We want our own one-axis synchronous servo motor for builders of packaging and handling machines, who now buy theirs from rivals. It bolts to a gearbox, belt stage or screw. Rating is 1.0 kW: 2.3 Nm at 4,050 rpm, 9.5 Nm peak, and at least 3 Nm held at standstill, in 40 °C air without a fan. Our inverter gives 320 V and 10 A peak. Rotor inertia should stay under 1.4 kg cm², and web feeds need it smooth at low speed. It must know its position after a power cut, over at least 3,000 turns. The axes are horizontal, so no brake.

The mounting face is IEC FF100: an 80 j6 spigot 3 mm high and four M6 screws on a 100 mm circle, put in from behind with 12 mm washers. The shaft end is 14 k6 by 30, with a 5 x 5 x 25 key and an M5 centre thread. It takes 600 N radially at its middle, with 15,000 hours of bearing life at rated speed. Cables end in angled or straight M23 plugs, six-pole power and twelve-pole signal. Fitters want to turn the cable exits by hand through at least 200 degrees. Motors stand side by side at 105 mm pitch, with 260 mm behind the mounting face and 100 mm above the shaft axis. IP54, and 5 kg at most, because one fitter holds it up while starting the screws.

Plan for 6,000 a year at a works cost under €280, everything included. We're a drives components maker with the usual press, casting, moulding, machining, grinding, sheet-metal and winding lines. Suppliers can add forgings, extrusions, sintered parts, rubber, springs, boards and coatings. New tooling is fine if the volume carries it.

The designer's answer:

## What the ratings ask for

At 4,050 rpm (424 rad/s), 2.3 Nm is 975 W. The peak of 9.5 Nm loads every joint between magnets and flange. The 600 N acts 15 mm in front of the mounting face and sizes the front bearing. Standstill torque, with no fan, sizes the copper.

## Torque inside a bolt circle

The flange screws limit the body. Their 12 mm washers reach in to 50 - 6 = 44 mm from the axis, so the corners just behind the flange must stay inside that. The main choices follow:

| Choice | Taken | Rejected, and why |
|---|---|---|
| Outer wall | the stator stack itself | A 4 mm aluminium sleeve takes 4 mm from a slot about 16 mm deep, a quarter of the winding depth, and adds a casting |
| Winding | one coil on each of 12 teeth, 8 poles | A 4-pole distributed coil crosses about 48 mm at each end; a tooth coil crosses about 11 mm |
| Fixed bearing | rear | Fixed at the front, heat growth of up to about 0.1 mm (141 mm x 12e-6 x 60 K) would move the encoder |
| Sockets | angled, on top | Upright ones leave 52 mm for socket, plug and cable bend; side ones break the 105 mm pitch |

The bore is 46 mm and the stack 40 mm long. Air-gap shear is torque / (2 x bore volume): 3 Nm / (2 x 66.5 cm³) = 23 kPa, a sensible load without a fan.

Behind the corner slots the yoke is 4.4 mm thick. A 6.4 mm tooth sends half its flux each way, which needs 3.2 mm.

## Coils that go in from the bore

The teeth are straight, so wound bobbins push on from inside. Each carries 87 turns of 0.53 mm wire, four coils in series per phase. That is 348 turns x 108 mm = 38 m, or about 5.9 ohms between terminals. The wire is 0.6 mm over its enamel, and five nested layers give room for 21 + 20 + 19 + 17 + 16 = 93 turns.

The constant is about 1.07 Nm/A, so rated torque takes 2.2 A. Peak takes 9.5 / 1.07 = 8.9 A, perhaps 9.5 A with saturation, inside the inverter's 10 A. Back-EMF at 65 V per 1,000 rpm is 263 V at rated speed. Resistance and inductance bring the terminals to an estimated 283 V of the 320 V available.

Cold magnets set the number of turns. With 98 turns of 0.5 mm wire the terminals would need 319 V warm and 319 + 24 = 343 V cold, so full torque would need field weakening until the rotor warms. With 87 they need 343 x 87 / 98 = 305 V cold.

Resin fills the slots and locks the bobbins. A ring-shaped board joins all 24 coil pins. One silicon sensor and two thermistors sit in the resin, one on each phase.

## A light rotor that doesn't cog

Sixteen magnets sit on an octagonal core in two rings. Twelve teeth and eight poles cog every 15 degrees, so the rings are offset by 7.5. One sheet serves both halves: its flats stand 3.75 degrees off its nose, and half the sheets are turned over.

Eight windows remove 8 x 33 mm² x 40 mm of steel at 15 mm radius, about 0.18 kg cm². The estimated total is 1.25; without windows it would pass 1.4.

At rated speed a 6 g magnet pulls outward with 0.006 x 424² x 0.0207 = 22 N. Bond and glass bandage hold it: with 31 N of shear at peak torque, 300 mm² of bond sees 0.13 MPa, and magnet adhesive keeps over 1 MPa hot. Air over the bandage is 0.4 mm.

## Shaft load and bearings

The bearing centres are 141 mm apart, and the load overhangs the front one by 37 mm. The front bearing carries 600 x 178 / 141 = 757 N and the rear 157 N.

- A 6204 (12.7 kN) lasts (12,700 / 757)³ million turns, about 19,000 h. A 6203 (9.56 kN) would last about 8,000 h.
- The rear 6202 (7.65 kN) passes 25,000 h with the spring's thrust included, an equivalent load of 403 N.
- The wave spring gives 57 N/mm x 2.6 mm = 148 N, so 0.1 mm of growth changes it by 6 N.
- At the keyway's inner end the shaft sees 7.5 Nm of bending over 205 mm³, 37 MPa. With 20 MPa of peak torsion and a notch factor of 3 on both, that is 152 MPa, under the roughly 250 MPa that C45 bears in rotating bending.
- Treated as 19 mm throughout, the shaft bows about 0.02 mm between bearings, well inside the air gap.

Four M5 tie screws clamp castings and stack. At an assumed 4 kN each, friction holds 4 x 4,000 N x 0.15 x 0.044 m = 106 Nm, against 9.5 Nm. Two dowels centre the stack, and a slotted spring pin earths it.

## Encoder and cable exits

The bought encoder is absolute over 4,096 turns. Its hub draws onto a self-locking 1:10 taper, and a spring arm stops its body turning.

Both M23 sockets share one plate. Standing diagonally, their axes are 45 mm apart instead of 38, which widens their swing. The plate takes 54 of the rear housing's 60 mm, so it sets that length. A guard tube keeps the leads off the shaft. The earth lead ends on its own screw under the encoder cover.

## Pieces, materials and processes

| Pieces | Material | Process and what it asks |
|---|---|---|
| Front shield, intermediate ring, rear housing, encoder cover, connector plate | aluminium A380 | die cast, drafted, 0.5 mm stock on machined faces, painted |
| Stator and rotor sheets, 80 each | electrical steel M400-50A, 0.5 mm | progressive dies; bores and locating features in one stroke |
| Shaft | steel C45 | turned, keyways milled, fits ground |
| Balancing rings | aluminium 6061-T6 | turned |
| Bobbins | PPS-GF40 | moulded, opening along the tooth |
| Slot liners, separators | class F aramid-polyester laminate, 0.25 mm | bought die cut, the liners creased |
| Label | PET | steel-rule die |
| Connection board | FR4 | etched |
| Bearing retainer | mild steel S235 | stamped, pilot milled, zinc plated |
| Lead guard | PA6 V0 | sawn tube |
| Torque arm | stainless spring steel 301 | stamped and bent |

Magnets, wire, bearings, seals, sockets and encoder are bought. Iron castings would turn about 1.1 kg of aluminium into 2.9 kg and take the motor past 5 kg. A 0.35 mm steel grade would save an estimated 8 W but needs 114 sheets per stack and costs more, so the cost aim rules it out. PET slot liners and separators would be cheaper than the laminate and equally thick, but PET is usually rated near 130 °C, below the 142 °C estimated for the winding at standstill.

## Building round a magnetic rotor

1. Weld the stack along four rim grooves. Fit dowels, liners, bobbins, separators and board, then pot it.
2. Build the rotor and press on the front bearing. Clamp the rear bearing in its housing on the bench.
3. Stand the shaft's drive-end shoulder on an anvil. Bring the shield up from below, and lower stator, ring and housing on guide rods so the magnets can't pull in.
4. Press the rear bearing's inner ring home against the anvil, so no ball takes the force. Fit circlip and tie screws.
5. Fit the encoder, plug in the wired connector plate and close the cover.

For service, the cover exposes the encoder, and an M5 screw in its hub pushes it off the taper. The plate comes off with its harness.

## Check against the brief

| Target | Verdict |
|---|---|
| 1.0 kW, 2.3 Nm at 4,050 rpm | to be tested; 305 V estimated cold and 283 V warm, of 320; the heat run must cover this point too |
| 9.5 Nm within 10 A | to be tested; about 9.5 A |
| 3 Nm at standstill, 40 °C | to be tested; winding estimated at 142 °C at 3.3 Nm |
| Inertia under 1.4 kg cm² | to be tested; 1.25 estimated |
| Smooth at low speed | to be tested |
| Position over 3,000 turns | met, 4,096 |
| FF100 face, shaft end, M23 sockets | met in nominal size; the flange washers clear the body by only 0.1 mm, which paint and casting tolerance can use up, so the shield's corners must be cut back before its die is made; to be checked on the first castings |
| 600 N, 15,000 h | met for fatigue, about 18,000 h at the strongest preload (0.56 x 757 + 1.99 x 180 = 782 N); the grease's life is to be tested |
| Cable exits, 200 degrees | to be tested with plugs on; 284 and 231 with only caps fitted and the other socket pointing rearward |
| 105 mm pitch | met, 91 mm wide with exits rearward |
| 260 mm behind face; 100 mm above axis | to be tested with plugs and cables on; 229 and 88 mm without them, and a rearward signal socket leaves 87 mm for plug and bend; a straight plug of 60 mm or more takes too much of it, so a forward exit or sockets further forward must be laid out |
| IP54 | to be tested; the shaft relies on the bearing's own seal |
| 5 kg | met, 4.3 kg |
| €280 | not costed; quotes, and tooling spread over 6,000 a year, must be added up first; the stack without a sleeve, one rotor sheet and 0.5 mm steel serve it |

Weak spots, of which I accept only the last; the other two wait for tests:

- **Voltage and current.** Fewer turns lower the voltage but raise the current: 305 V cold, for a peak of 9.5 A. Each is only about 5% inside its limit, so a motor must prove the voltage cold and the current warm. The five layers stand 2.68 mm high in 2.7 mm of room, so a trial coil must first prove that they fit.
- **Slot insulation.** Class F allows 155 °C, only 13 K above the standstill estimate; the heat run has to confirm it with the rotor held where one phase carries its peak current, and so twice its average heat.
- **Assembly.** The press station needs a lift table, because the shield comes from the opposite side.

The trial coil, the voltage and current tests, the heat run and the table's other open points hold up the motor's release.

design.py (build123d, millimetres) builds the pieces and their assembly, and ends with product, the parts list, where each made piece names the folder of its shop programs. Its other words: bodies: what moves as one, the first standing still; joins: how the copies of a body hold; joints: a tree, each at 0 in the pose drawn; holds_by: the pair that keeps a setting, or hand, or load; stops: copies that meet at the end of a range; cables: drawn only; order: each copy with the way it comes from, and how far; show: about six seconds of the product at work; stands: false if it is held, hung or bolted down; mounted: what a wall, door or bench holds; in_place: wound, tied or threaded where it sits; carries: the load of its use; yearly: how many are made in a year; spec: the ratings, loads, sizes and flows of such a product; drives: what moves each axis; tools: tool points with their payload. Part 1 of 2:

FILE: design.py
"""Synchronous servo motor, 89 mm frame: 1.0 kW, 2.3 Nm at 4050 rpm, 12 teeth, 8 poles, multiturn encoder."""
import functools
from math import cos, hypot, radians, sin, tan

from build123d import *


# Pieces on the motor's axis have z along it toward the rear, y up and x across.
# Sizes that end in _AT are stations behind the mounting face.

# Ratings, warm: 65 V a 1000 rpm, 1.07 Nm/A; 2.3 Nm at 2.2 A, 3.3 Nm at standstill at 3.1 A, 9.5 Nm within 10 A. 5.9 ohms between terminals, cold; 1.25 kg cm2.

# Body
FLANGE, FLANGE_T, FLANGE_CORNER = 89, 6.5, 4
AXIS_H = FLANGE / 2
SHIELD_L, STACK_L, RING_L, HOUSING_L, COVER_L = 49, 40, 18, 60, 62
STACK_AT = SHIELD_L
STACK_MID = STACK_AT + STACK_L / 2
RING_AT = STACK_AT + STACK_L
HOUSING_AT = RING_AT + RING_L
COVER_AT = HOUSING_AT + HOUSING_L
STACK_HALF, STACK_LOBE, LOBE_R = 43.5, 27.5, 5.8
STACK_CORNER = 33.8  # the recessed corners take an ISO 7089 M6 washer behind the flange
RING_HALF, HOUSING_HALF, PAD_HALF = 45, 45.4, 28.5
SHIELD_DRAFT, RING_DRAFT, HOUSING_DRAFT, CORE_DRAFT = 0.75, 1.2, 0.65, 1.3
STOCK = 0.5  # on the cast faces that are machined
LEAD = 0.5  # lead-in chamfers
PITCH = {3: 0.5, 4: 0.7, 5: 0.8}
CLEAR = {3: 3.4, 4: 4.5, 5: 5.5}
WASHER_T = 1  # sealing washers under the tie and cover screws

# Mounting face, IEC 60072 FF100
SPIGOT_D, SPIGOT_H, BOLT_PCD, BOLT_D = 80, 3, 100, 7
RECESS_D, RECESS_AT = 52, 10
FACE_PCD, FACE_THREAD = 65, 6

# Tie screws and dowels
TIE_X, TIE_Y, TIE_L, TIE_FLOOR_AT, TIE_THREAD, TIE_SINK, TIE_SINK_D = 38.4, 22, 150, 18, 11, 8, 9
TIES = [(i * TIE_X, j * TIE_Y) for i, j in ((1, 1), (-1, 1), (-1, -1), (1, -1))]
LOBES = [(y, x) for x, y in TIES]  # the four lobes without a tie screw
DOWELS, EARTH_PIN = LOBES[1::2], LOBES[2]  # two dowels centre the stack, a spring pin earths it
PINNED = [*DOWELS, EARTH_PIN]
DOWEL_D, DOWEL_L, DOWEL_FLOOR_AT, DOWEL_DEEP, DOWEL_CORE = 5, 80, 28, 12, 19
DOWEL_PUNCH, DOWEL_CORE_D, DOWEL_ROOM = DOWEL_D + 0.03, DOWEL_D - 0.5, DOWEL_D + 1.4
DOWEL_AT = DOWEL_FLOOR_AT - DOWEL_DEEP + 1
DOWEL_FLOAT = 0.25  # each way: the second dowel stands in a slot of the sheets, which points at the first
DOWEL_SLOT = [[c * (1 + way * DOWEL_FLOAT / hypot(*DOWELS[1])) for c in DOWELS[1]] for way in (-1, 1)]

# Bearings (bore, outside, width, inner ring's outside): the front one floats, the rear one is fixed
FRONT_BEARING, REAR_BEARING = (20, 47, 14, 28.6), (15, 35, 11, 21.4)
LIP_D, LIP_AT = 42, 12
# Preload: three wave rings in series, 57 N/mm; 150 N and 1100 MPa as fitted, 120 to 180 N over the 0.5 either way of stack and castings
WAVE_ID, WAVE_OD, WAVE_T, WAVES, WAVE_RINGS, WAVE_FREE, WAVE_GAP = 41, 46.5, 0.45, 5, 3, 5.6, 3
FRONT_BEARING_AT = LIP_AT + WAVE_GAP
HUB_END_AT = FRONT_BEARING_AT + FRONT_BEARING[2] + 1.5
SEAL_D, SEAL_T, SEAL_DEEP = 41.5, 0.6, 0.3

# Rear housing, from its front face
JOINT_D, JOINT_PLAY, JOINT_H, REGISTER_L = 81, 0.08, 2.5, 2.7  # H7/f7
LEDGE_L, PAD_H, ROOF_H, ROOM_R = 4, 41.5, 36.5, 39.7
NECK_D, NECK_H, NECK_PLAY, WALL = 77, 5, 0.06, 4
BACK = HOUSING_L + NECK_H
HUB_Z, HUB_R, REAR_LIP_D, HUB_FACE_R = 52, 21.5, 29, 34.3
GROOVE_D, GROOVE_W, GROOVE_Z = 74.6, 2, HOUSING_L + 1
PILOT_D, PILOT_DEEP, CLAMP_GAP = REAR_BEARING[1] + 0.1, 1, 0.2
REAR_SEAT_L = REAR_BEARING[2] - PILOT_DEEP - CLAMP_GAP  # the outer ring stands proud of the hub: it centres the retainer, which clamps it
HUB_AT = HOUSING_AT + HUB_Z
REAR_BEARING_AT = HUB_AT + REAR_SEAT_L - REAR_BEARING[2]
BACK_AT = HOUSING_AT + BACK
RETAINER_R, RETAINER_T, RETAINER_ANGLES = 22, 5, (30, 150, 270)
RETAINER_AT = HUB_AT - CLAMP_GAP - RETAINER_T
GUARD_D, GUARD_WALL, GUARD_L = 28, 1, 60
RETAINER_BORE = GUARD_D + 0.15
LUG_T, LOCK_T, LUG_BARREL_D, LUG_BARREL_L = 0.8, 0.5, 3.4, 6
LUG_KNEE, LUG_WAY = Vector(5, 0, 1.3), Vector(1, 0, 1).normalized()
WINDOW, WINDOW_D, BUSH_BORE = (10.5, 26.2), 12, 10.4  # the encoder's plug and the earth lug pass through the bush

# Cover
COVER_D, COVER_END_D, COVER_WALL = 83, 80, WALL
COVER_SCREW_R, COVER_SEAT, COVER_WELL_D = 33, 17, 8
COVER_RELIEF = 0.3  # the screw tubes stand clear of the housing, so that only the rim bears
COVER_BORE_L = NECK_H + COVER_RELIEF
PRY_R, PRY_W, PRY_DEEP = 39.7, 8, 1.5  # two notches in the rim

# Stator
SHEET_T, TEETH, BORE_D, TOOTH_W, SLOT_R, ROOT_R = 0.5, 12, 46, 6.4, 38, 12
SHEETS = round(STACK_L / SHEET_T)  # as a rule: the stack is gauged under the press and made up to STACK_L within half a sheet
TOOTH_STEP = 360 / TEETH
PAPER_T, LINER_L, SEPARATOR_W, SEPARATOR_L = 0.25, 49, 15.2, 52
SLOT_HALF = SLOT_R * tan(radians(TOOTH_STEP / 2))
LINER_LEG = SLOT_HALF - TOOTH_W / 2 - 0.35
BOBBIN_R, BOBBIN_END, BOBBIN_WALL, BOBBIN_PLAY, STACK_PLAY = 23.4, SLOT_R - PAPER_T, 0.8, 0.1, 1
BOBBIN_DRAFT = 0.12  # each side of the window
TUBE_W, TUBE_L = (size + 2 * (BOBBIN_WALL + BOBBIN_DRAFT) for size in (TOOTH_W + BOBBIN_PLAY, STACK_L + STACK_PLAY))
INNER_FLANGE_W, OUTER_FLANGE_W = 10.7, 13.8  # the last bobbin's outer flange passes between its neighbours' inner ones
# Grade 2 wire, 0.6 over the enamel: the room takes nested layers of 21, 20, 19, 17 and 16 turns, which cross at the front end
WIRE_D, TURNS, COIL_T, COIL_TIP_T, COIL_RAMP = 0.53, 87, 2.7, 1.1, 3.2
COIL_L = TUBE_L + 2 * COIL_T
POST_Z, POST_H, POST_W, POST_T, STANDOFF = COIL_L / 2 + 1.5, 3.5, 9, 4.6, 1.5
PIN_R, PIN_SPAN, PIN_D, PIN_L, PIN_DEEP = 35.2, 6, 1, 7, 2.5
POTTING_BORE, POTTING_FRONT, POTTING_REAR, POTTING_LEAD = BORE_D + 0.2, 7, 4, 2
BOARD_D, BOARD_BORE, BOARD_T = 76, 30, 1.6
BOARD_AT = STACK_MID + POST_Z + POST_H + STANDOFF
PIN_HOLE, SOCKET_HOLE = 1.2, 1.4
SOCKET_ANGLE, SOCKET_R, SOCKET_PITCH, SOCKET_H, PLUG_H, PLUG_DEEP = 105, 25.4, 5.08, 16, 20, 8
SENSOR_R, SENSOR, SENSOR_LEAD_D = 29.6, (4, 7, 3), 1.5
SENSOR_SOCKET, SENSOR_PLUG = (6.4, 9, 20), (4, 6.6, 20)  # its contacts stand 12 above the board, in a closed foot
LEAD_HOLE_R, LEAD_HOLE_D, LEAD_HOLE_ANGLES = 34.5, 2.5, (-15, 75)

# Rotor
POLES, CORE_AF, CORE_BORE, CORE_PLAY, SKEW = 8, 38, 22, 0.15, 7.5
NOSE_W, NOSE_H, NOSE_PLAY, CORE_WINDOW_R, CORE_WINDOW = 5, 1.2, 0.1, 15, (5, 7.5)
MAGNET_W, MAGNET_T, MAGNET_EDGE, BANDAGE_T = 15, 3.3, 1.3, 0.3
MAGNET_L = STACK_L / 2
BALANCE_D, BALANCE_T = 34, 5

# Shaft: end to IEC 60072, 14 k6 x 30, with a DIN 6885 A 5 x 5 x 25 key and a DIN 332 M5 centre
END_D, END_L, KEY_W, KEY_L, KEY_DEEP, END_THREAD = 14, 30, 5, 25, 3, 12.5
COLLAR_D, WAIST_D, STUB_D, STUB_AT, SHAFT_END_AT, STUB_THREAD = 26, 19, 11, 174, 190, 12
STUB_TAPER = 1 / 10  # self-locking seat of the encoder's hub
CENTRE_D, STUB_CENTRE_D = 8, 5.5
NOSE_FLOOR, NOSE_GROOVE = CORE_BORE / 2 - NOSE_H - 0.2, (STACK_AT, RING_AT + BALANCE_T + 3)
BEARING_TIGHT, RING_TIGHT = 0.01, 0.05
CLIP_D, CLIP_T, CLIP_GROOVE = 14.3, 1, 1.1  # DIN 471 for 15 mm
CLIP_AT = REAR_BEARING_AT + REAR_BEARING[2]

# Encoder and its torque arm
ARM_T, ARM_STEP, ARM_BEND, ARM_W, ARM_KNEE, ARM_TIP = 0.3, 6, 1.2, 15, 27, 35.5
ARM_ROOT, ARM_SLOPE = 17, 8  # from its root each wing slopes away from the encoder's face
ARM_DISC_D, ARM_BORE, ARM_SCREW_R, ARM_SLOT, ENCODER_SCREW_R = 36, 20, 31.5, 3, 15
ENCODER_D, ENCODER_L, ENCODER_BODY_L, ENCODER_HUB_D, ENCODER_SCREW_Z = 50, 34, 22, 16, 32
ENCODER_AT, ENCODER_FLOOR, DISC_Z, DISC_D = BACK_AT + ARM_STEP, 14, 17, 38
ENCODER_SOCKET, ENCODER_PLUG = (11, 14), (7.6, 4, 9)

# Connector plate and M23 connectors
PLATE_L, PLATE_W, PLATE_T, PLATE_AT = 54, 73, 6, 138.3
# An O-ring in a groove of the pad runs round the terminal opening
GASKET_CORD, GASKET_GROOVE_W, GASKET_GROOVE_DEEP, OPENING_INSET, OPENING_DEEP = 2, 2.7, 1.5, 2.6, 11
GASKET_X, GASKET_Y, GASKET_R = 18.8, 25, 8
PLATE_Z = AXIS_H + PAD_H
PLATE_TOP = PLATE_Z + PLATE_T
CONNECTORS = [(-12.3, -19), (12.3, 19)]  # power, signal
WIRE_HOLES, WIRE_HOLE_D, SLEEVE_L = [(-10, -16), (10, 16)], 12, 9
PLATE_SCREWS, SUNK_D = [(15, -24), (-10, 9), (22.8, 1)], 6.72  # ISO 10642 M3
CORNER_HOLES = [(i * 23.5, j * 33) for i, j in ((1, -1), (-1, 1))]
BOND_HOLE = (9, -31)  # M5, for an outer earth strap
BASE, BASE_T, BASE_H, BASE_HOLES = 28, 4, 10, 22.6
BARREL_D, BARREL_H, BARREL_END, THREAD_END = 25.6, 26.5, 22, 38
SWIVEL_D, KNEE_BORE, INSERT_D, INSERT_X, INSERT_L = 19, 16, 19, 15, 12
SHELL_SPIGOT_D, SHELL_SPIGOT_Z, SHELL_SEAL_Z, SHELL_SCREW_Z, SHELL_SCREW_Y = 19.6, 11, 13.2, 19, 13.1  # the barrel's seat in the knee
CODING_W, CODING_H = 2, 1.2  # the key that clocks insert and plug
CONTACT_X, CONTACT_L, EARTH_LEAD = 13, 21, 2  # the earth contact makes first and breaks last
CAP_D, CAP_L, CAP_RIM_D = 24.8, 18, 27
LABEL_L, LABEL_W, LABEL_T, LABEL_AT = 68, 32, 0.2, 53.5


def polar(r, angle):
    return r * cos(radians(angle)), r * sin(radians(angle))


def spun(x, y, angle):
    c, s = polar(1, angle)
    return x * c - y * s, x * s + y * c


DIAGONALS = (45, 135, 225, 315)
BOLTS = [polar(BOLT_PCD / 2, a) for a in DIAGONALS]
FACE_HOLES = [polar(FACE_PCD / 2, a) for a in DIAGONALS]
COVER_SCREWS = [polar(COVER_SCREW_R, a) for a in DIAGONALS]
RETAINER_SCREWS = [polar(RETAINER_R, a) for a in RETAINER_ANGLES]
ARM_SCREWS = [(ARM_SCREW_R, 0), (-ARM_SCREW_R, 0)]
ENCODER_SCREWS = [polar(ENCODER_SCREW_R, a) for a in (90, 210, 330)]
EARTH = polar(29.5, 110)
PINS = [spun(PIN_R, side * PIN_SPAN / 2, k * TOOTH_STEP) for k in range(TEETH) for side in (-1, 1)]
SOCKET_PINS = [polar(SOCKET_R + k * SOCKET_PITCH, SOCKET_ANGLE) for k in (1, 0, -1)]
LEAD_HOLES = [polar(LEAD_HOLE_R, a) for a in LEAD_HOLE_ANGLES]
SENSOR_PLACE = (*polar(SOCKET_R, LEAD_HOLE_ANGLES[1]), LEAD_HOLE_ANGLES[1])
TOOTH_ANGLES = [k * TOOTH_STEP for k in range(TEETH)]
SENSOR_ANGLES = TOOTH_ANGLES[:3]
BASE_SCREWS = [(x + i * BASE_HOLES / 2, y + j * BASE_HOLES / 2) for x, y in CONNECTORS for i in (-1, 1) for j in (-1, 1)]
THROUGH_SCREW = BASE_SCREWS.pop(1)  # this one goes on into the housing and is the plate's fourth screw
EARTH_CONTACT, *POWER_CONTACTS = [polar(5.5, 210 + 60 * k) for k in range(6)]
SIGNAL_CONTACTS = [polar(6.2, 10 + 40 * k) for k in range(9)] + [polar(2.2, 90 + 120 * k) for k in range(3)]


# ---------------------------------------------------------------- outlines, as corners (x, y, radius)

def all_round(quarter):
    half = quarter + [(-x, y, r) for x, y, r in reversed(quarter) if x]
    return half + [(x, -y, r) for x, y, r in reversed(half) if y]


def rear_corners(half):
    """Crowned sides between two lobes, recessed corners, square pads above and below."""
    return all_round([(half + 0.6, 0, 65), (half - 2.7, 15.5, 1.5), (half, 17.8, 3), (half, half - 16.5, 7),
                      (36.5, half - 16.5, 2), (PAD_HALF, 37, 2), (PAD_HALF, AXIS_H, 2)])


FLANGE_CORNERS = all_round([(AXIS_H, AXIS_H - FLANGE_CORNER, 4), (AXIS_H - FLANGE_CORNER, AXIS_H, 4)])
STACK_CORNERS = all_round([
    (STACK_HALF + 1.2, 0, 95), (STACK_HALF - 1.3, 16.5, 2), (STACK_HALF, 19, 3), (STACK_HALF, STACK_LOBE, LOBE_R),
    (STACK_CORNER, STACK_LOBE, 1.5), (STACK_LOBE, STACK_CORNER, 1.5), (STACK_LOBE, STACK_HALF, LOBE_R),
    (20.5, STACK_HALF, 1), (19, STACK_HALF - 0.8, 1), (17.5, STACK_HALF, 1)])
CORE_CORNERS = [(*polar(CORE_AF / 2 / cos(radians(180 / POLES)), (k + 0.5) * 360 / POLES + SKEW / 2), 0.5) for k in range(POLES)]
WINDOW_CORNERS = all_round([(CORE_WINDOW[0] / 2, CORE_WINDOW[1] / 2, 2.3)])  # under each pole's middle, where little flux runs: less inertia
CORE_WINDOWS = [[(*spun(CORE_WINDOW_R + x, y, k * 360 / POLES + SKEW / 2), r) for x, y, r in WINDOW_CORNERS] for k in range(POLES)]
RETAINER_CORNERS = [(*polar(44, a), 15) for a in RETAINER_ANGLES]
LABEL_CORNERS = all_round([(LABEL_L / 2, LABEL_W / 2, 1)])
GASKET_CORNERS = [(x, y, GASKET_R) for x, y in ((-GASKET_X, -GASKET_Y), (5, -GASKET_Y), (GASKET_X, -15), (GASKET_X, GASKET_Y), (5.5, GASKET_Y), (-GASKET_X, -12.5))]


def inset(corners, by):
    """A convex outline that runs anticlockwise, drawn in all round."""
    points, moved = [Vector(x, y) for x, y, _ in corners], []
    for k, (p, corner) in enumerate(zip(points, corners)):
        a, b = (points[k - 1] - p).normalized(), (points[(k + 1) % len(points)] - p).normalized()
        q = p + (a + b).normalized() * (by / sin(radians(a.get_angle(b)) / 2))
        moved.append((q.X, q.Y, corner[2] - by))
    return moved


def slot_root(k, lining=0):
    return *polar((SLOT_R - lining) / cos(radians(TOOTH_STEP / 2)), (k + 0.5) * TOOTH_STEP), ROOT_R - lining


def slot_corners(k):
    """The open slot between tooth k and the next."""
    side = [(BORE_D / 2 - 2, TOOTH_W / 2, 0.3), (SLOT_R, TOOTH_W / 2, 0.3)]
    other = [(*spun(x, -y, TOOTH_STEP), r) for x, y, r in reversed(side)]
    return [(*spun(x, y, k * TOOTH_STEP), r) for x, y, r in (*side, slot_root(0), *other)]


def corner_arcs(corners):
    """Start, middle and end of the arc at each corner; the corner itself where it is sharp."""
    points, arcs = [Vector(c[0], c[1]) for c in corners], []
    for k, (corner, p) in enumerate(zip(corners, points)):
        r = corner[2] if len(corner) > 2 else 0
        a, b = (points[k - 1] - p).normalized(), (points[(k + 1) % len(points)] - p).normalized()
        half = radians(a.get_angle(b)) / 2
        arcs.append([p + a * (r / tan(half)), p + (a + b).normalized() * (r / sin(half) - r), p + b * (r / tan(half))] if r else [p])
    return arcs


def outline(corners, plane=Plane.XY):
    arcs, edges = corner_arcs(corners), []
    for arc, following in zip(arcs, arcs[1:] + arcs[:1]):
        if len(arc) == 3:
            edges.append(Edge.make_three_point_arc(*arc))
        edges.append(Edge.make_line(arc[-1], following[0]))
    return plane * Face(Wire(edges))


def section(*corners):
    """Half a section (r, z), to be revolved about z."""
    return outline(corners, Plane.XZ)


def blind_hole(d, depth, drill, drill_depth):
    """A tapped or reamed hole that goes down from z = 0 and ends in the drill's point."""
    with BuildPart() as hole:
        revolve(section((0, 0), (d / 2, 0), (d / 2, -depth), (drill / 2, -depth), (drill / 2, -drill_depth),
                        (0, -drill_depth - drill / 2 * tan(radians(20)))), Axis.Z)
    return hole.part


def tapped(m, depth):
    return blind_hole(m, depth, m - PITCH[m], depth + 3 * PITCH[m])


def grooves(places, width, plane):
    """Round-ended grooves from the room outward to these places."""
    with BuildSketch(plane) as sketch:
        for place in places:
            end = plane.to_local_coords(Vector(*place, plane.origin.Z))
            SlotCenterPoint(end * 0.9, end, width)
    return sketch.sketch


def sharp_edges(room):
    """The outer edges of a cored room above z = 0: the casting's inside corners."""
    def sharp(edge):
        point = edge @ 0.5
        normals = [face.normal_at(point) for face in room.faces() if edge in face.edges()]
        return len(normals) == 2 and normals[0].get_angle(normals[1]) > 15 and not room.is_inside(point + (normals[0] - normals[1]) * 0.05)
    return [edge for edge in room.edges() if (edge @ 0.5).Z > 0 and sharp(edge)]


def level(z):
    return Plane.XY.offset(z)


UP = (Align.CENTER, Align.CENTER, Align.MIN)
CUT = Mode.SUBTRACT
OVER = (180, 0, 0)


# ---------------------------------------------------------------- die castings

def front_shield_casting():
    recess, seat, floor, ribs = RECESS_D / 2 - STOCK, FRONT_BEARING[1] / 2 - 0.3, 2.5, 23
    with BuildPart() as room:  # round the bearing hub, with eight ribs and a groove into each lobe
        with BuildSketch(level(ribs + 1)) as pockets:
            Circle(38.8)
            Circle(28.7, mode=CUT)
            with PolarLocations(34, 4):
                Rectangle(16, 2.5, mode=CUT)
            with PolarLocations(34, 4, 45):  # these take the holes in the spigot face
                Rectangle(16, 5, mode=CUT)
            fillet(pockets.vertices(), 2.5)
        extrude(amount=floor - ribs - 1, taper=2)
        fillet(room.edges().group_by(Axis.Z)[0], 1.2)
        revolve(section((28.55, ribs, 0.8), (38.95, ribs, 0.8), (39.7, SHIELD_L + 1), (0, SHIELD_L + 1), (0, HUB_END_AT),
                        (28.2, HUB_END_AT, 1)), Axis.Z)
        mouth = -level(SHIELD_L + STOCK)
        extrude(grooves([p for p in LOBES if p not in PINNED], 4, mouth), SHIELD_L - floor - 1.5, taper=1.2)
        extrude(grooves(TIES, 7, mouth), SHIELD_L + STOCK - TIE_FLOOR_AT, taper=1.2)
        extrude(grooves(PINNED, DOWEL_ROOM, mouth), SHIELD_L + STOCK - DOWEL_FLOOR_AT, taper=1.2)
    with BuildPart() as casting:
        extrude(outline(FLANGE_CORNERS, level(-STOCK)), FLANGE_T + STOCK, taper=1.8)
        extrude(outline(STACK_CORNERS, -level(SHIELD_L + STOCK)), SHIELD_L + STOCK - FLANGE_T, taper=-SHIELD_DRAFT)
        with Locations((0, 0, -SPIGOT_H - STOCK)):
            Cone(SPIGOT_D / 2 + 0.4, SPIGOT_D / 2 + 0.6, SPIGOT_H, align=UP)
        add(room.part, mode=CUT)
        revolve(section((0, -SPIGOT_H - 1), (recess + 0.2, -SPIGOT_H - 1), (recess - 0.4, RECESS_AT - STOCK, 0.8),
                        (LIP_D / 2 - 0.7, RECESS_AT - STOCK), (LIP_D / 2 - 0.4, LIP_AT + STOCK),
                        (seat - 0.7, LIP_AT + STOCK, 0.8), (seat, HUB_END_AT), (0, HUB_END_AT)), Axis.Z, mode=CUT)
        with Locations(*[(x, y, TIE_FLOOR_AT - TIE_THREAD) for x, y in TIES]):
            Cone(1.4, 1.85, TIE_THREAD, align=UP, mode=CUT)  # cored leads of the tie screw threads
        with Locations(*[(x, y, DOWEL_FLOOR_AT - DOWEL_CORE) for x, y in PINNED]):
            Cone(DOWEL_CORE_D / 2 - 0.6, DOWEL_CORE_D / 2, DOWEL_CORE, align=UP, mode=CUT)  # and of the pin holes, in solid floors that close them all round
    return casting.part


def make_front_shield():
    """Painted black; the mounting face, the spigot and the recess are masked and stay bright."""
    spigot, recess, seat = SPIGOT_D / 2, RECESS_D / 2, FRONT_BEARING[1] / 2
    with BuildPart() as shield:
        add(front_shield_casting())
        # mounting face, spigot, recess, lip, bearing seat and the face for the stack
        revolve(section((FLANGE, 0), (spigot, 0), (spigot, LEAD - SPIGOT_H), (spigot - LEAD, -SPIGOT_H),
                        (recess + LEAD, -SPIGOT_H), (recess, LEAD - SPIGOT_H), (recess, RECESS_AT, 0.4), (LIP_D / 2, RECESS_AT),
                        (LIP_D / 2, LIP_AT), (seat, LIP_AT), (seat, HUB_END_AT - LEAD), (seat + 2 * LEAD, HUB_END_AT + LEAD),
                        (seat + 2 * LEAD, SHIELD_L), (FLANGE, SHIELD_L)), Axis.Z, mode=Mode.INTERSECT)
        with Locations(*BOLTS):
            Cylinder(BOLT_D / 2, FLANGE_T, align=UP, mode=CUT)
        with Locations((0, STACK_HALF, FLANGE_T)):  # the top is level with the stack, for the label
            Box(FLANGE, 5, SHIELD_L, align=(Align.CENTER, Align.MIN, Align.MIN), mode=CUT)
        holes = tapped(3, FACE_THREAD), tapped(5, TIE_THREAD), blind_hole(DOWEL_D, DOWEL_DEEP, DOWEL_D - 0.2, DOWEL_DEEP + 1)
        with Locations(*[(x, y, -SPIGOT_H) for x, y in FACE_HOLES]):
            add(holes[0], rotation=OVER, mode=CUT)
        with Locations(*[(x, y, TIE_FLOOR_AT) for x, y in TIES]):
            add(holes[1], mode=CUT)
        with Locations(*[(x, y, DOWEL_FLOOR_AT) for x, y in PINNED]):
            add(holes[2], mode=CUT)
    return shield.part


def intermediate_ring_casting():
    ramp = 2.5
    with BuildPart() as casting:
        extrude(outline(rear_corners(RING_HALF), -level(RING_L + STOCK)), RING_L + STOCK - ramp, taper=RING_DRAFT)
        extrude(casting.faces().sort_by(Axis.Z)[0], ramp + STOCK, taper=20)
        with Locations((0, 0, RING_L + STOCK)):
            Cone(JOINT_D / 2 + 0.6, JOINT_D / 2 + 0.4, JOINT_H, align=UP)
        with Locations((0, 0, -STOCK)):
            Cone(39.7, 38.9, RING_L + JOINT_H + 2 * STOCK, align=UP, mode=CUT)  # room for coil ends and board
        with Locations(*[(x, y, -STOCK) for x, y in TIES + LOBES if (x, y) not in PINNED]):
            Cone(2.5, 1.9, RING_L + 2 * STOCK, align=UP, mode=CUT)  # cored lobes
        with Locations(*[(x, y, -STOCK) for x, y in PINNED]):
            Cone(DOWEL_CORE_D / 2, DOWEL_CORE_D / 2 - 0.6, RING_L + 2 * STOCK, align=UP, mode=CUT)  # cored leads of the pin holes
    return casting.part


def make_intermediate_ring():
    spigot, top = (JOINT_D - JOINT_PLAY) / 2, RING_L + JOINT_H
    with BuildPart() as ring:
        add(intermediate_ring_casting())
        revolve(section((0, 0), (FLANGE, 0), (FLANGE, RING_L), (spigot, RING_L), (spigot, top - LEAD), (spigot - LEAD, top), (0, top)),
                Axis.Z, mode=Mode.INTERSECT)
        with Locations(*TIES):
            Hole(CLEAR[5] / 2)
        with Locations(*PINNED):
            Hole(DOWEL_D / 2)
    return ring.part


def rear_housing_casting():
    shoulder, floor, seat = HOUSING_L - WALL, BACK - WALL, REAR_BEARING[1] / 2 - 0.3
    hub = HUB_Z - STOCK
    with BuildPart() as room:  # lead room, with the bearing hub, its ribs and the screw bosses
        with BuildSketch(level(-STOCK)) as mouth:
            Circle(ROOM_R)
            with Locations((0, ROOF_H + 10)):
                Rectangle(FLANGE, 20, mode=CUT)
            fillet(mouth.vertices().group_by(Axis.Y)[-1], 6)
        extrude(amount=shoulder + STOCK, taper=CORE_DRAFT)
        fillet(room.edges().group_by(Axis.Z)[-1], 1)
        with Locations((0, 0, shoulder)):
            Cone(33.4, 33, floor - shoulder, align=UP)
        with Locations((0, 0, hub)):
            Cone(HUB_R, HUB_R + 0.6, 11, align=UP, mode=CUT)
            with Locations(*RETAINER_SCREWS, EARTH):
                Cone(4.4, 5, 11, align=UP, mode=CUT)
        with Locations((0, 0, shoulder)):
            with Locations(*COVER_SCREWS, *ARM_SCREWS):
                Cone(4, 4.4, 6, align=UP, mode=CUT)
        with BuildSketch(level(shoulder)):
            with PolarLocations(30, 3, RETAINER_ANGLES[0]):
                Rectangle(10, 2.5)
        extrude(amount=6, taper=-3, mode=CUT)
        fillet(room.edges().filter_by_position(Axis.Z, floor - 0.01, floor + 0.01), 0.8)
        extrude(grooves([(x, y) for x, y in LOBES if y < 0], 4.2, level(-STOCK)), shoulder - 1, taper=1.2)
    with BuildPart() as casting:
        extrude(outline(rear_corners(HOUSING_HALF), level(-STOCK)), HOUSING_L - 1 + STOCK, taper=HOUSING_DRAFT)
        extrude(casting.faces().sort_by(Axis.Z)[-1], 1 + STOCK, taper=30)
        # the pad for the connector plate lies behind a ledge
        extrude(outline([(PAD_H + 0.9, LEDGE_L - STOCK), (AXIS_H + 1, LEDGE_L - STOCK), (AXIS_H + 1, BACK), (PAD_H + 0.2, BACK)], Plane.YZ),
                PAD_HALF + 1, both=True, mode=CUT)
        with Locations((0, 0, HOUSING_L + STOCK)):
            Cone(NECK_D / 2 + 0.6, NECK_D / 2 + 0.35, NECK_H, align=UP)
        add(room.part, mode=CUT)
        lip = HUB_Z + REAR_SEAT_L - STOCK
        revolve(section((0, hub), (seat, hub), (seat - 0.55, lip, 0.8), (REAR_LIP_D / 2 - 0.3, lip),
                        (REAR_LIP_D / 2 - 0.65, BACK + STOCK), (0, BACK + STOCK)), Axis.Z, mode=CUT)
        # cored lobes; the pins of the tie screw holes meet halfway
        with Locations(*TIES):
            with Locations((0, 0, -STOCK)):
                Cone(2.5, 1.7, HOUSING_L / 2 + STOCK, align=UP, mode=CUT)
            with Locations((0, 0, HOUSING_L / 2)):
                Cone(1.7, 2.5, HOUSING_L / 2 + STOCK, align=UP, mode=CUT)
            with Locations((0, 0, HOUSING_L - TIE_SINK + STOCK)):
                Cone(TIE_SINK_D / 2 - 0.7, TIE_SINK_D / 2 - 0.3, TIE_SINK, align=UP, mode=CUT)
    return casting.part


def make_rear_housing():
    joint, neck, seat, lip = JOINT_D / 2, (NECK_D - NECK_PLAY) / 2, (REAR_BEARING[1] - BEARING_TIGHT) / 2, HUB_Z + REAR_SEAT_L
    pad = Plane((0, PAD_H, PLATE_AT - HOUSING_AT), x_dir=(0, 0, 1), z_dir=(0, 1, 0))
    with BuildPart() as housing:
        add(rear_housing_casting())
        # joint face and register, hub face, bearing seat, back face, and the neck with its O-ring groove
        revolve(section((FLANGE, 0), (joint + 0.4, 0), (joint, 0.4), (joint, REGISTER_L), (HUB_FACE_R, REGISTER_L),
                        (HUB_FACE_R, HUB_Z), (seat + LEAD, HUB_Z), (seat, HUB_Z + LEAD), (seat, lip), (REAR_LIP_D / 2, lip),
                        (REAR_LIP_D / 2, BACK), (neck - LEAD, BACK), (neck, BACK - 1), (neck, GROOVE_Z + GROOVE_W),
                        (GROOVE_D / 2, GROOVE_Z + GROOVE_W), (GROOVE_D / 2, GROOVE_Z), (neck, GROOVE_Z), (neck, HOUSING_L),
                        (FLANGE, HOUSING_L)), Axis.Z, mode=Mode.INTERSECT)
        with Locations((0, PAD_H, LEDGE_L)):
            Box(FLANGE, 10, HOUSING_L, align=(Align.CENTER, Align.MIN, Align.MIN), mode=CUT)
        with Locations(*[(x, y, HOUSING_L) for x, y in TIES]):
            CounterBoreHole(CLEAR[5] / 2, TIE_SINK_D / 2, TIE_SINK)
        for d, places in ((3, [*RETAINER_SCREWS, *ARM_SCREWS]), (4, [*COVER_SCREWS, EARTH]), (WINDOW_D, [WINDOW])):
            with Locations(*[(x, y, HUB_Z) for x, y in places]):
                Cylinder(d / 2, BACK - HUB_Z, align=UP, mode=CUT)
        hole = tapped(3, 7.5)
        with Locations(pad):
            with Locations(*PLATE_SCREWS, THROUGH_SCREW):
                add(hole, mode=CUT)
        # terminal opening over the plugs, and the groove round it
        extrude(outline(inset(GASKET_CORNERS, OPENING_INSET), pad), OPENING_DEEP, dir=(0, -1, 0), mode=CUT)
        with BuildSketch(pad):
            add(outline(inset(GASKET_CORNERS, -GASKET_GROOVE_W / 2)))
            add(outline(inset(GASKET_CORNERS, GASKET_GROOVE_W / 2)), mode=CUT)
        extrude(amount=-GASKET_GROOVE_DEEP, mode=CUT)
    return housing.part


def encoder_cover_casting():
    floor = COVER_L - COVER_WALL
    with BuildPart() as room:  # with four screw tubes
        revolve(section((0, -STOCK), (NECK_D / 2 - 0.3, -STOCK), (COVER_END_D / 2 - COVER_WALL - 0.2, floor, 1.5), (0, floor)), Axis.Z)
        with BuildSketch(level(COVER_BORE_L - STOCK)):
            with PolarLocations(COVER_SCREW_R + 4, 4, 45):
                SlotCenterToCenter(8, 11.4)
        extrude(amount=COVER_L, taper=-CORE_DRAFT, mode=CUT)
        fillet(sharp_edges(room.part), 0.8)
    with BuildPart() as casting:
        revolve(section((0, -STOCK), (COVER_D / 2, -STOCK), (COVER_END_D / 2, COVER_L, 1.5), (0, COVER_L)), Axis.Z)
        add(room.part, mode=CUT)
        with Locations(*[(x, y, COVER_SEAT) for x, y in COVER_SCREWS]):
            Cone(COVER_WELL_D / 2 - 0.2, COVER_WELL_D / 2 + 0.9, COVER_L - COVER_SEAT, align=UP, mode=CUT)
        with Locations(*[(x, y, COVER_BORE_L - STOCK) for x, y in COVER_SCREWS]):
            Cone(CLEAR[4] / 2 + 0.7, CLEAR[4] / 2 + 0.1, COVER_SEAT - COVER_BORE_L + STOCK, align=UP, mode=CUT)
        with BuildSketch(level(-STOCK)):
            with PolarLocations(PRY_R + 3, 2):
                RectangleRounded(6, PRY_W, 1)
        extrude(amount=PRY_DEEP + STOCK, taper=5, mode=CUT)
    return casting.part


def make_encoder_cover():
    bore = NECK_D / 2
    with BuildPart() as cover:
        add(encoder_cover_casting())
        revolve(section((0, -1), (FLANGE, -1), (FLANGE, 0), (bore + 0.4, 0), (bore, 0.9), (bore, COVER_BORE_L), (0, COVER_BORE_L)), Axis.Z, mode=CUT)
    return cover.part


def connector_plate_casting():
    with BuildPart() as casting:
        with BuildSketch(level(-STOCK)):
            RectangleRounded(PLATE_L, PLATE_W, 1.5)
        extrude(amount=PLATE_T + STOCK, taper=2)
        fillet(casting.edges().group_by(Axis.Z)[-1], 0.4)
        with Locations(*[(x, y, -STOCK) for x, y in WIRE_HOLES]):
            Cone(WIRE_HOLE_D / 2 - 0.3, WIRE_HOLE_D / 2 - 0.75, PLATE_T + STOCK, align=UP, mode=CUT)
        with BuildSketch(level(-STOCK)):  # cored from below
            with Locations((-15, 21), (9, -6)):
                RectangleRounded(12, 14, 3)
        extrude(amount=3, taper=6, mode=CUT)
        fillet(casting.edges(Select.LAST).group_by(Axis.Z)[-1], 1)
    return casting.part


def make_connector_plate():
    """Lies metal to metal on the housing, which earths it and squeezes the O-ring by a quarter."""
    with BuildPart() as plate:
        add(connector_plate_casting())
        split(bisect_by=Plane.XY)
        with Locations(*WIRE_HOLES):
            Hole(WIRE_HOLE_D / 2)
        with Locations(THROUGH_SCREW):
            Hole(CLEAR[3] / 2)
        with Locations(*BASE_SCREWS, *CORNER_HOLES):
            Hole(3 / 2)
        with Locations(BOND_HOLE):
            Hole(5 / 2)
        with Locations(*[(x, y, PLATE_T) for x, y in PLATE_SCREWS]):
            CounterSinkHole(CLEAR[3] / 2, SUNK_D / 2, counter_sink_angle=90)
    return plate.part


# ---------------------------------------------------------------- stator

def make_stator_sheet():
    # M400-50A electrical steel, insulated on both faces as sold
    with BuildPart() as sheet:
        extrude(outline(STACK_CORNERS), SHEET_T)
        Hole(BORE_D / 2)
        extrude([outline(slot_corners(k)) for k in range(TEETH)], SHEET_T, mode=CUT)
        with Locations(*TIES):
            Hole(CLEAR[5] / 2)
        with Locations(DOWELS[0]):
            Hole(DOWEL_PUNCH / 2)
        with Locations(EARTH_PIN):
            Hole(DOWEL_D / 2)
        with BuildSketch():
            SlotCenterPoint(DOWELS[1], DOWEL_SLOT[0], DOWEL_PUNCH)
        extrude(amount=SHEET_T, mode=CUT)
    return sheet.part


def make_earth_pin():
    """Slotted, and sprung against the bare edge of every sheet and into both castings."""
    with BuildPart() as pin:
        Cylinder(DOWEL_D / 2 + 0.02, DOWEL_L, align=UP)
        chamfer(pin.edges().filter_by(GeomType.CIRCLE), LEAD)
        Hole(DOWEL_D / 2 - 0.5)
        with Locations((0, DOWEL_D / 2)):
            Box(1, DOWEL_D, DOWEL_L, align=UP, mode=CUT)
    return pin.part


def make_bobbin():
    """On the tooth that points along x; z = 0 is the middle of the stack."""
    w, l = TOOTH_W + BOBBIN_PLAY, STACK_L + STACK_PLAY
    with BuildPart() as bobbin:
        with BuildSketch(Plane.YZ.offset(BOBBIN_R)):
            RectangleRounded(TUBE_W, TUBE_L, 1)
        extrude(amount=BOBBIN_END - BOBBIN_R)
        for x, width in ((BOBBIN_R, INNER_FLANGE_W), (BOBBIN_END - BOBBIN_WALL, OUTER_FLANGE_W)):
            with BuildSketch(Plane.YZ.offset(x)):
                RectangleRounded(width, COIL_L + 1, 1.5)
            extrude(amount=BOBBIN_WALL)
        with Locations((BOBBIN_END, 0, COIL_L / 2)):
            Box(BOBBIN_WALL, POST_W, POST_Z - COIL_L / 2, align=(Align.MAX, Align.CENTER, Align.MIN))
        with Locations((BOBBIN_END, 0, POST_Z)):  # terminal post, and the stand-off for the board
            Box(POST_T, POST_W, POST_H, align=(Align.MAX, Align.CENTER, Align.MIN))
            Box(POST_T, 2, POST_H + STANDOFF, align=(Align.MAX, Align.CENTER, Align.MIN))
        for x, grow in ((BOBBIN_R, 0), (BOBBIN_END - 0.3, 2 * BOBBIN_DRAFT), (BOBBIN_END, 0.8)):
            with BuildSketch(Plane.YZ.offset(x)):
                Rectangle(w + grow, l + grow)
        loft(ruled=True, mode=CUT)
        with Locations(*[(PIN_R, side * PIN_SPAN / 2, POST_Z + POST_H - PIN_DEEP) for side in (-1, 1)]):
            Cylinder((PIN_D + 0.1) / 2, PIN_DEEP, align=UP, mode=CUT)
    return bobbin.part


def make_coil():
    """Five layers of enamelled wire that step down to two at the tooth's tip, drawn as their envelope."""
    start, end = BOBBIN_R + BOBBIN_WALL, BOBBIN_END - BOBBIN_WALL
    with BuildPart() as coil:
        for x, build in ((start, COIL_TIP_T), (start + COIL_RAMP, COIL_T), (end, COIL_T)):
            with BuildSketch(Plane.YZ.offset(x)):
                RectangleRounded(TUBE_W + 2 * build, TUBE_L + 2 * build, 1 + build)
        loft(ruled=True)
        with BuildSketch(Plane.YZ.offset(start)):
            RectangleRounded(TUBE_W, TUBE_L, 1)
        extrude(amount=end - start, mode=CUT)
    return coil.part


def make_slot_liner():
    """Covers the yoke from tooth to tooth, under both flanges: 4 mm from wire to iron. Its crease lies along y."""
    x, z = polar(LINER_LEG, TOOTH_STEP)
    dx, dz = polar(PAPER_T, TOOTH_STEP + 90)
    crease = (-PAPER_T * tan(radians(TOOTH_STEP / 2)), PAPER_T, ROOT_R - PAPER_T)
    with BuildPart() as liner:
        extrude(section((-LINER_LEG, 0), (0, 0, ROOT_R), (x, z), (x + dx, z + dz), crease, (-LINER_LEG, PAPER_T)), LINER_L / 2, both=True)
    return liner.part


def make_phase_separator():
    """Stands in the middle of the slot from the liner to the bore, and past both coil ends."""
    with BuildPart() as separator:
        with BuildSketch():
            RectangleRounded(SEPARATOR_W, SEPARATOR_L, 0.5)
        extrude(amount=PAPER_T)
    return separator.part


def make_potting():
    """Resin, cast under vacuum round a mandrel: it fills the slots, buries the sensors, and closes into a ring at each end
    that locks the bobbins on their teeth. Its front cone leads the rotor into the bore."""
    front, rear, bore = -COIL_L / 2 - POTTING_FRONT, COIL_L / 2 + POTTING_REAR, POTTING_BORE / 2
    bobbin, coil, sensor = make_bobbin(), make_coil(), make_sensor()
    with BuildPart() as tooth:
        add([bobbin, coil])
        with Locations((BOBBIN_R, 0, 0)):
            Box(4, TOOTH_W, STACK_L)
            Box(SLOT_R - BOBBIN_R, TUBE_W - 0.5, TUBE_L - 0.5, align=(Align.MIN, Align.CENTER, Align.CENTER))
        with Locations((PIN_R, 0, POST_Z)):
            Box(2, POST_W, POST_H, align=UP)
    with BuildPart() as potting:
        extrude(outline([slot_root(k, PAPER_T) for k in range(TEETH)], level(front)), rear - front)
        revolve(section((0, front), (bore + POTTING_LEAD, front), (bore, front + 2 * POTTING_LEAD), (bore, rear), (0, rear)), Axis.Z, mode=CUT)
        with PolarLocations(0, TEETH):
            add(tooth.part, mode=CUT)
        with PolarLocations(BOBBIN_R + SLOT_R / 2, TEETH, TOOTH_STEP / 2):
            Box(SLOT_R, PAPER_T, SEPARATOR_L, mode=CUT)
        with Locations(*[Location((*polar(SENSOR_R, a), COIL_L / 2), a) for a in SENSOR_ANGLES]):
            add(sensor, mode=CUT)
    return potting.part


def make_connection_board():
    with BuildPart() as board:
        Cylinder(BOARD_D / 2, BOARD_T, align=UP)
        Hole(BOARD_BORE / 2)
        for d, places in ((PIN_HOLE, PINS), (SOCKET_HOLE, SOCKET_PINS), (LEAD_HOLE_D, LEAD_HOLES)):
            with Locations(*places):
                Hole(d / 2)
    return board.part


def make_phase_socket():
    with BuildPart() as socket:
        Box(17.2, 8.6, SOCKET_H, align=UP)
        with Locations((0, 0, SOCKET_H - PLUG_DEEP)):
            Box(15.2, 6, SOCKET_H, align=UP, mode=CUT)
            with Locations((2.5, 3)):
                Box(2, 1.2, SOCKET_H, align=UP, mode=CUT)  # key
        with Locations((0, 0, -3.5)):
            with GridLocations(SOCKET_PITCH, 0, 3, 1):
                Cylinder(0.6, 3.5, align=UP)
    return socket.part


def make_phase_plug():
    with BuildPart() as plug:
        Box(15.2, 6, PLUG_DEEP, align=UP)
        with Locations((2.5, 3)):
            Box(2, 1.2, PLUG_DEEP, align=UP)
        with Locations((0, 0, PLUG_DEEP)):
            Box(16, 10, PLUG_H - PLUG_DEEP, align=UP)
        chamfer(plug.edges().group_by(Axis.Z)[-1], 0.8)
    return plug.part


def make_sensor_plug():
    with BuildPart() as plug:
        Box(*SENSOR_PLUG, align=UP)
        chamfer(plug.edges().group_by(Axis.Z)[0], 0.4)
        with Locations((SENSOR_PLUG[0] / 2, 1.5)):
            Box(1.2, 1.5, SENSOR_PLUG[2], align=UP)  # key
    return plug.part


def make_sensor_socket():
    plug = make_sensor_plug()
    with BuildPart() as socket:
        Box(*SENSOR_SOCKET, align=UP)
        with Locations((0, 0, SENSOR_SOCKET[2] - PLUG_DEEP)):
            add(plug, mode=CUT)
    return socket.part


def make_sensor():
    with BuildPart() as sensor:
        Box(*SENSOR, align=UP)
        fillet(sensor.edges().filter_by(Axis.Y).group_by(Axis.Z)[-1], 1.4)
    return sensor.part


# ---------------------------------------------------------------- rotor

def shaft_steps():
    """Diameter, start and end of each parallel step."""
    collar_at, core_at, waist_at = FRONT_BEARING_AT + FRONT_BEARING[2], STACK_AT - BALANCE_T, RING_AT + BALANCE_T + 1
    return [(END_D, -END_L, 0), (FRONT_BEARING[0] + BEARING_TIGHT, 0, collar_at), (COLLAR_D, collar_at, core_at),
            (CORE_BORE + RING_TIGHT, core_at, waist_at), (WAIST_D, waist_at, REAR_BEARING_AT),
            (REAR_BEARING[0] + BEARING_TIGHT, REAR_BEARING_AT, STUB_AT)]


def taper(at):
    """(r, z) on the encoder's seat."""
    return (STUB_D - STUB_TAPER * (at - STUB_AT)) / 2, at


def shaft_profile():
    """(r, z) from the shaft end to the encoder stub, with a lead-in on each outer corner."""
    steps, points = [(0,), *shaft_steps(), (0,)], []
    for before, (d, start, end), after in zip(steps, steps[1:], steps[2:]):
        points += [(d / 2 - LEAD, start), (d / 2, start + LEAD)] if before[0] < d else [(d / 2, start)]
        points += [(d / 2, end - LEAD), (d / 2 - LEAD, end)] if after[0] < d else [(d / 2, end)]
    return points + [taper(STUB_AT), taper(SHAFT_END_AT - LEAD), (taper(SHAFT_END_AT)[0] - LEAD, SHAFT_END_AT)]

def make_shaft():
    with BuildPart() as shaft:
        revolve(section((0, -END_L + CENTRE_D / 2 * tan(radians(60))), (CENTRE_D / 2, -END_L), *shaft_profile(),
                        (STUB_CENTRE_D / 2, SHAFT_END_AT), (0, SHAFT_END_AT - STUB_CENTRE_D / 2 * tan(radians(60)))), Axis.Z)
        revolve(section((CLIP_D / 2, CLIP_AT), (WAIST_D, CLIP_AT), (WAIST_D, CLIP_AT + CLIP_GROOVE), (CLIP_D / 2, CLIP_AT + CLIP_GROOVE)), Axis.Z, mode=CUT)
        holes = tapped(5, END_THREAD), tapped(4, STUB_THREAD)
        with Locations((0, 0, -END_L)):
            add(holes[0], rotation=OVER, mode=CUT)
        with Locations((0, 0, SHAFT_END_AT)):
            add(holes[1], mode=CUT)
        with BuildSketch(Plane.ZX.offset(END_D / 2 - KEY_DEEP)):
            with Locations((-END_L / 2, 0)):
                SlotOverall(KEY_L, KEY_W)
        with BuildSketch(Plane.ZX.offset(NOSE_FLOOR)):  # groove for the sheets' noses, open to the rear
            SlotCenterPoint((sum(NOSE_GROOVE) / 2, 0), (NOSE_GROOVE[1], 0), NOSE_W)
        extrude(amount=KEY_W, mode=CUT)
    return shaft.part


def make_key():
    with BuildPart() as key:
        with BuildSketch():
            SlotOverall(KEY_L, KEY_W + 0.02)
        extrude(amount=KEY_W)
        chamfer(key.edges().filter_by(Plane.XY), 0.25)
    return key.part


def make_rotor_sheet():
    """The flats stand half the skew off the nose, so a sheet that is turned over gives the second magnet ring."""
    # M400-50A electrical steel with bonding varnish
    with BuildPart() as sheet:
        extrude(outline(CORE_CORNERS), SHEET_T)
        with BuildSketch():
            Circle((CORE_BORE + CORE_PLAY) / 2)
            with Locations((0, CORE_BORE / 2 - NOSE_H + 2)):
                RectangleRounded(NOSE_W - NOSE_PLAY, 4, 0.3, mode=CUT)
        extrude(amount=SHEET_T, mode=CUT)
        extrude([outline(window) for window in CORE_WINDOWS], SHEET_T, mode=CUT)
    return sheet.part


def make_magnet():
    flat = CORE_AF / 2
    with BuildPart() as magnet:
        with BuildSketch():
            with BuildLine():
                back = Polyline((flat + MAGNET_EDGE, MAGNET_W / 2), (flat, MAGNET_W / 2), (flat, -MAGNET_W / 2), (flat + MAGNET_EDGE, -MAGNET_W / 2))
                ThreePointArc(back @ 1, (flat + MAGNET_T, 0), back @ 0)
            make_face()
        extrude(amount=MAGNET_L)
    return magnet.part


def make_bandage():
    """Two layers of tensioned glass tape over one ring of magnets."""
    flat, step = CORE_AF / 2, 360 / POLES
    with BuildPart() as bandage:
        for grow, mode in ((BANDAGE_T, Mode.ADD), (0, CUT)):
            edge, crown = flat + MAGNET_EDGE + grow, flat + MAGNET_T + grow
            with BuildSketch():
                with BuildLine():
                    for a in (k * step for k in range(POLES)):
                        ThreePointArc(spun(edge, -MAGNET_W / 2, a), polar(crown, a), spun(edge, MAGNET_W / 2, a))
                        Line(spun(edge, MAGNET_W / 2, a), spun(edge, -MAGNET_W / 2, a + step))
                make_face()
            extrude(amount=MAGNET_L, mode=mode)
    return bandage.part


def make_balancing_ring():
    with BuildPart() as ring:
        Cylinder(BALANCE_D / 2, BALANCE_T, align=UP)
        Hole(CORE_BORE / 2)
        chamfer(ring.edges().filter_by(GeomType.CIRCLE), LEAD)
    return ring.part


# ---------------------------------------------------------------- bearings

def tube(outside, inside, length, edge=0):
    with BuildPart() as part:
        Cylinder(outside / 2, length, align=UP)
        if inside:
            Hole(inside / 2)
        if edge:
            chamfer(part.edges().filter_by(GeomType.CIRCLE), edge)
    return part.part


def raceway(bore, outside):
    """Radius of the ball track and of a ball."""
    return (bore + outside) / 4, 0.15 * (outside - bore)


def make_inner_ring(bore, outside, width, land):
    track, ball = raceway(bore, outside)
    with BuildPart() as ring:
        add(tube(land, bore, width))
        chamfer(ring.edges().filter_by(GeomType.CIRCLE).group_by(SortBy.RADIUS)[0], 0.3)
        with Locations((0, 0, width / 2)):
            Torus(track, ball + 0.03, mode=CUT)
    return ring.part


def make_outer_ring(bore, outside, width, land, seal=False):
    """With the balls and shields."""
    track, ball = raceway(bore, outside)
    with BuildPart() as ring:
        add(tube(outside, land + 0.6, width))
        chamfer(ring.edges().filter_by(GeomType.CIRCLE).group_by(SortBy.RADIUS)[-1], 0.3)
        with Locations((0, 0, width / 2)):
            Cylinder(2 * track - land / 2, width - 3, mode=CUT)
            with PolarLocations(track, 8):
                Sphere(ball, rotation=(0, 90, 0))
        if seal:
            Cylinder(SEAL_D / 2 - 0.5, SEAL_DEEP, align=UP, mode=CUT)
            with Locations((0, 0, SEAL_DEEP)):
                Cylinder(SEAL_D / 2 - 0.1, SEAL_T - 0.1, align=UP, mode=CUT)
    return ring.part


def make_wave_washer():
    """Closed wave rings, spot-welded crest to crest; drawn 0.2 higher than its gap."""
    seam = 0.02
    layer = (WAVE_GAP + 0.2 + seam) / WAVE_RINGS
    rise, half = layer - WAVE_T - seam, 180 / WAVES
    rims = [Edge.make_spline([Vector(*polar(d / 2, a), rise * (1 + cos(radians(WAVES * a))) / 2) for a in range(0, 360, 9)], periodic=True)
            for d in (WAVE_ID, WAVE_OD)]
    ring = Solid.extrude(Face.make_surface_from_curves(*rims), (0, 0, WAVE_T))
    with BuildPart() as washer:
        for k in range(WAVE_RINGS):
            with Locations(Location((0, 0, k * layer), k * half)):
                add(ring)
        for k in range(1, WAVE_RINGS):
            with Locations((0, 0, k * layer)):
                with PolarLocations((WAVE_ID + WAVE_OD) / 4, WAVES, (k - 1) * half):
                    Box(1, 1, WAVE_T)
    return washer.part


def make_circlip():
    with BuildPart() as clip:
        with BuildSketch():
            Circle(CLIP_D / 2 + 2)
            with Locations((2.3, 8.7), (-2.3, 8.7)):
                Circle(1.7)
                Circle(0.85, mode=CUT)
            Circle(CLIP_D / 2, mode=CUT)
            with Locations((0, 9)):
                Rectangle(1.4, 6, mode=CUT)
        extrude(amount=CLIP_T)
    return clip.part


def make_bearing_retainer():
    with BuildPart() as retainer:
        extrude(outline(RETAINER_CORNERS), RETAINER_T)
        Hole(RETAINER_BORE / 2)
        with Locations(*RETAINER_SCREWS):
            Hole(CLEAR[3] / 2)
        with Locations((0, 0, RETAINER_T - PILOT_DEEP)):
            Cylinder(PILOT_D / 2, PILOT_DEEP, align=UP, mode=CUT)
    return retainer.part


def make_lead_guard():
    """Stands round the shaft from the retainer to the board and keeps the leads' slack off it."""
    with BuildPart() as guard:
        Cylinder(GUARD_D / 2, GUARD_L, align=UP)
        Hole(GUARD_D / 2 - GUARD_WALL)
    return guard.part


# ---------------------------------------------------------------- encoder

def make_torque_arm():
    """A ring on the encoder's face with two cranked wings that stand free of it: stiff in torsion, soft both ways along the axis."""
    inner, outer, top = ARM_BEND, ARM_BEND + ARM_T, ARM_STEP - ARM_T
    knee = top - (ARM_KNEE - ARM_ROOT) * tan(radians(ARM_SLOPE))
    wing = [(ARM_ROOT, top, inner), (ARM_KNEE, knee, inner), (ARM_KNEE, 0, outer), (ARM_TIP, 0, 0), (ARM_TIP, ARM_T, 0),
            (ARM_KNEE + ARM_T, ARM_T, inner), (ARM_KNEE + ARM_T, knee + ARM_T * tan(radians(45 - ARM_SLOPE / 2)), outer),
            (ARM_ROOT + ARM_T * tan(radians(ARM_SLOPE / 2)), ARM_STEP, outer)]
    with BuildPart() as arm:
        extrude(outline(wing + [(-x, z, r) for x, z, r in reversed(wing)], Plane.XZ), ARM_W / 2, both=True)
        tips = arm.edges().filter_by(Axis.Z).group_by(Axis.X)
        fillet(tips[0] + tips[-1], 2)
        with BuildSketch(level(top)):
            Circle(ARM_DISC_D / 2)
            Rectangle(ARM_DISC_D, ARM_W, mode=CUT)
        extrude(amount=ARM_T)
        Hole(ARM_BORE / 2)
        with Locations(*ENCODER_SCREWS):
            Hole(CLEAR[3] / 2)
        with BuildSketch():
            with Locations(*ARM_SCREWS):
                SlotCenterToCenter(ARM_SLOT, CLEAR[3], rotation=90)
        extrude(amount=ARM_T, mode=CUT)
    return arm.part


def make_encoder_body():
    with BuildPart() as body:
        add(tube(ENCODER_D, ENCODER_HUB_D + 0.1, ENCODER_BODY_L))
        with Locations((0, 0, ENCODER_FLOOR)):
            Cylinder(ENCODER_D / 2 - 4, ENCODER_BODY_L, align=UP, mode=CUT)
        with Locations(*ENCODER_SCREWS):
            Cylinder(3 / 2, 8, align=UP, mode=CUT)
    return body.part


def make_encoder_hub():
    """Its screw draws it onto the taper, clear of the shaft's end; an M5 screw in its place pushes it off."""
    hub, floor, collar = ENCODER_HUB_D / 2, SHAFT_END_AT + 1 - ENCODER_AT, ENCODER_FLOOR + 0.05
    mouth, tip = (taper(ENCODER_AT + z)[0] for z in (LEAD - 2, floor))
    with BuildPart() as part:
        revolve(section((mouth + LEAD, -2), (hub + 1, -2), (hub + 1, -0.05), (hub, -0.05), (hub, collar), (hub + 3, collar),
                        (hub + 3, DISC_Z), (hub - 2, DISC_Z), (hub - 2, ENCODER_SCREW_Z), (CLEAR[4] / 2, ENCODER_SCREW_Z),
                        (CLEAR[4] / 2, floor), (tip, floor), (mouth, LEAD - 2)), Axis.Z)
    return part.part


def make_encoder_electronics():
    """The scanning board with its chips and socket."""
    with BuildPart() as part:
        add(tube(ENCODER_D - 4, ENCODER_HUB_D - 2, 1.6))
        with Locations((0, 0, 1.6)):
            with PolarLocations(15, 4, 120, 280):
                Box(7, 7, 1.5, align=UP)
            with Locations(ENCODER_SOCKET):
                Box(ENCODER_PLUG[0] + 1.6, ENCODER_PLUG[1] + 1.6, ENCODER_L - ENCODER_BODY_L - 1.6, align=UP)
        with Locations((*ENCODER_SOCKET, 5)):
            Box(*ENCODER_PLUG, align=UP, mode=CUT)
    return part.part


def make_encoder_cap():
    height = ENCODER_L - ENCODER_BODY_L
    with BuildPart() as cap:
        add(tube(ENCODER_D, ENCODER_HUB_D - 3, height))
        fillet(cap.edges().group_by(Axis.Z)[-1].sort_by(SortBy.RADIUS)[-1], 1.5)
        Cylinder(ENCODER_D / 2 - 1.5, height - 1.5, align=UP, mode=CUT)
        with Locations(ENCODER_SOCKET):
            Box(ENCODER_PLUG[0] + 2, ENCODER_PLUG[1] + 2, height, align=UP, mode=CUT)
    return cap.part


def make_encoder_plug():
    with BuildPart() as plug:
        Box(*ENCODER_PLUG, align=UP)
        chamfer(plug.edges().group_by(Axis.Z)[0], 0.4)
    return plug.part


def make_lead_bush():
    bore, r = BUSH_BORE / 2, WINDOW_D / 2 - 0.03
    with BuildPart() as bush:
        revolve(section((bore, -WALL - 0.5, 0.3), (r, -WALL - 0.5, 0.3), (r, 0), (r + 0.8, 0), (r + 0.8, 1), (bore, 1, 0.6)), Axis.Z)
    return bush.part


# ---------------------------------------------------------------- connectors, seals and small parts

def make_connector_base():
    with BuildPart() as base:
        with BuildSketch():
            RectangleRounded(BASE, BASE, 3)
        extrude(amount=BASE_T)
        with BuildSketch(level(BASE_T)):
            RectangleRounded(BASE - 0.6, BASE - 0.6, 6)
        with BuildSketch(level(BASE_H - 1.5)):
            RectangleRounded(BASE - 3, BASE - 3, 10)
        loft()
        Cylinder(12, BASE_H, align=UP)
        Hole(SWIVEL_D / 2 + 0.05)
        with GridLocations(BASE_HOLES, BASE_HOLES, 2, 2):
            Hole(3.2 / 2)
            with Locations((0, 0, BASE_T)):
                Cylinder(3.2, BASE_H, align=UP, mode=CUT)
        # rooms for the knee's rolled rim, the friction sleeve and the face seal
        Cylinder(SWIVEL_D / 2 + 1, 1.5, align=UP, mode=CUT)
        with Locations((0, 0, 2.5)):
            Cylinder(SWIVEL_D / 2 + 0.8, 3.5, align=UP, mode=CUT)
        revolve(section((11.2, 0), (13.3, 0), (13.3, 1.2), (11.2, 1.2)), Axis.Z, mode=CUT)
    return base.part
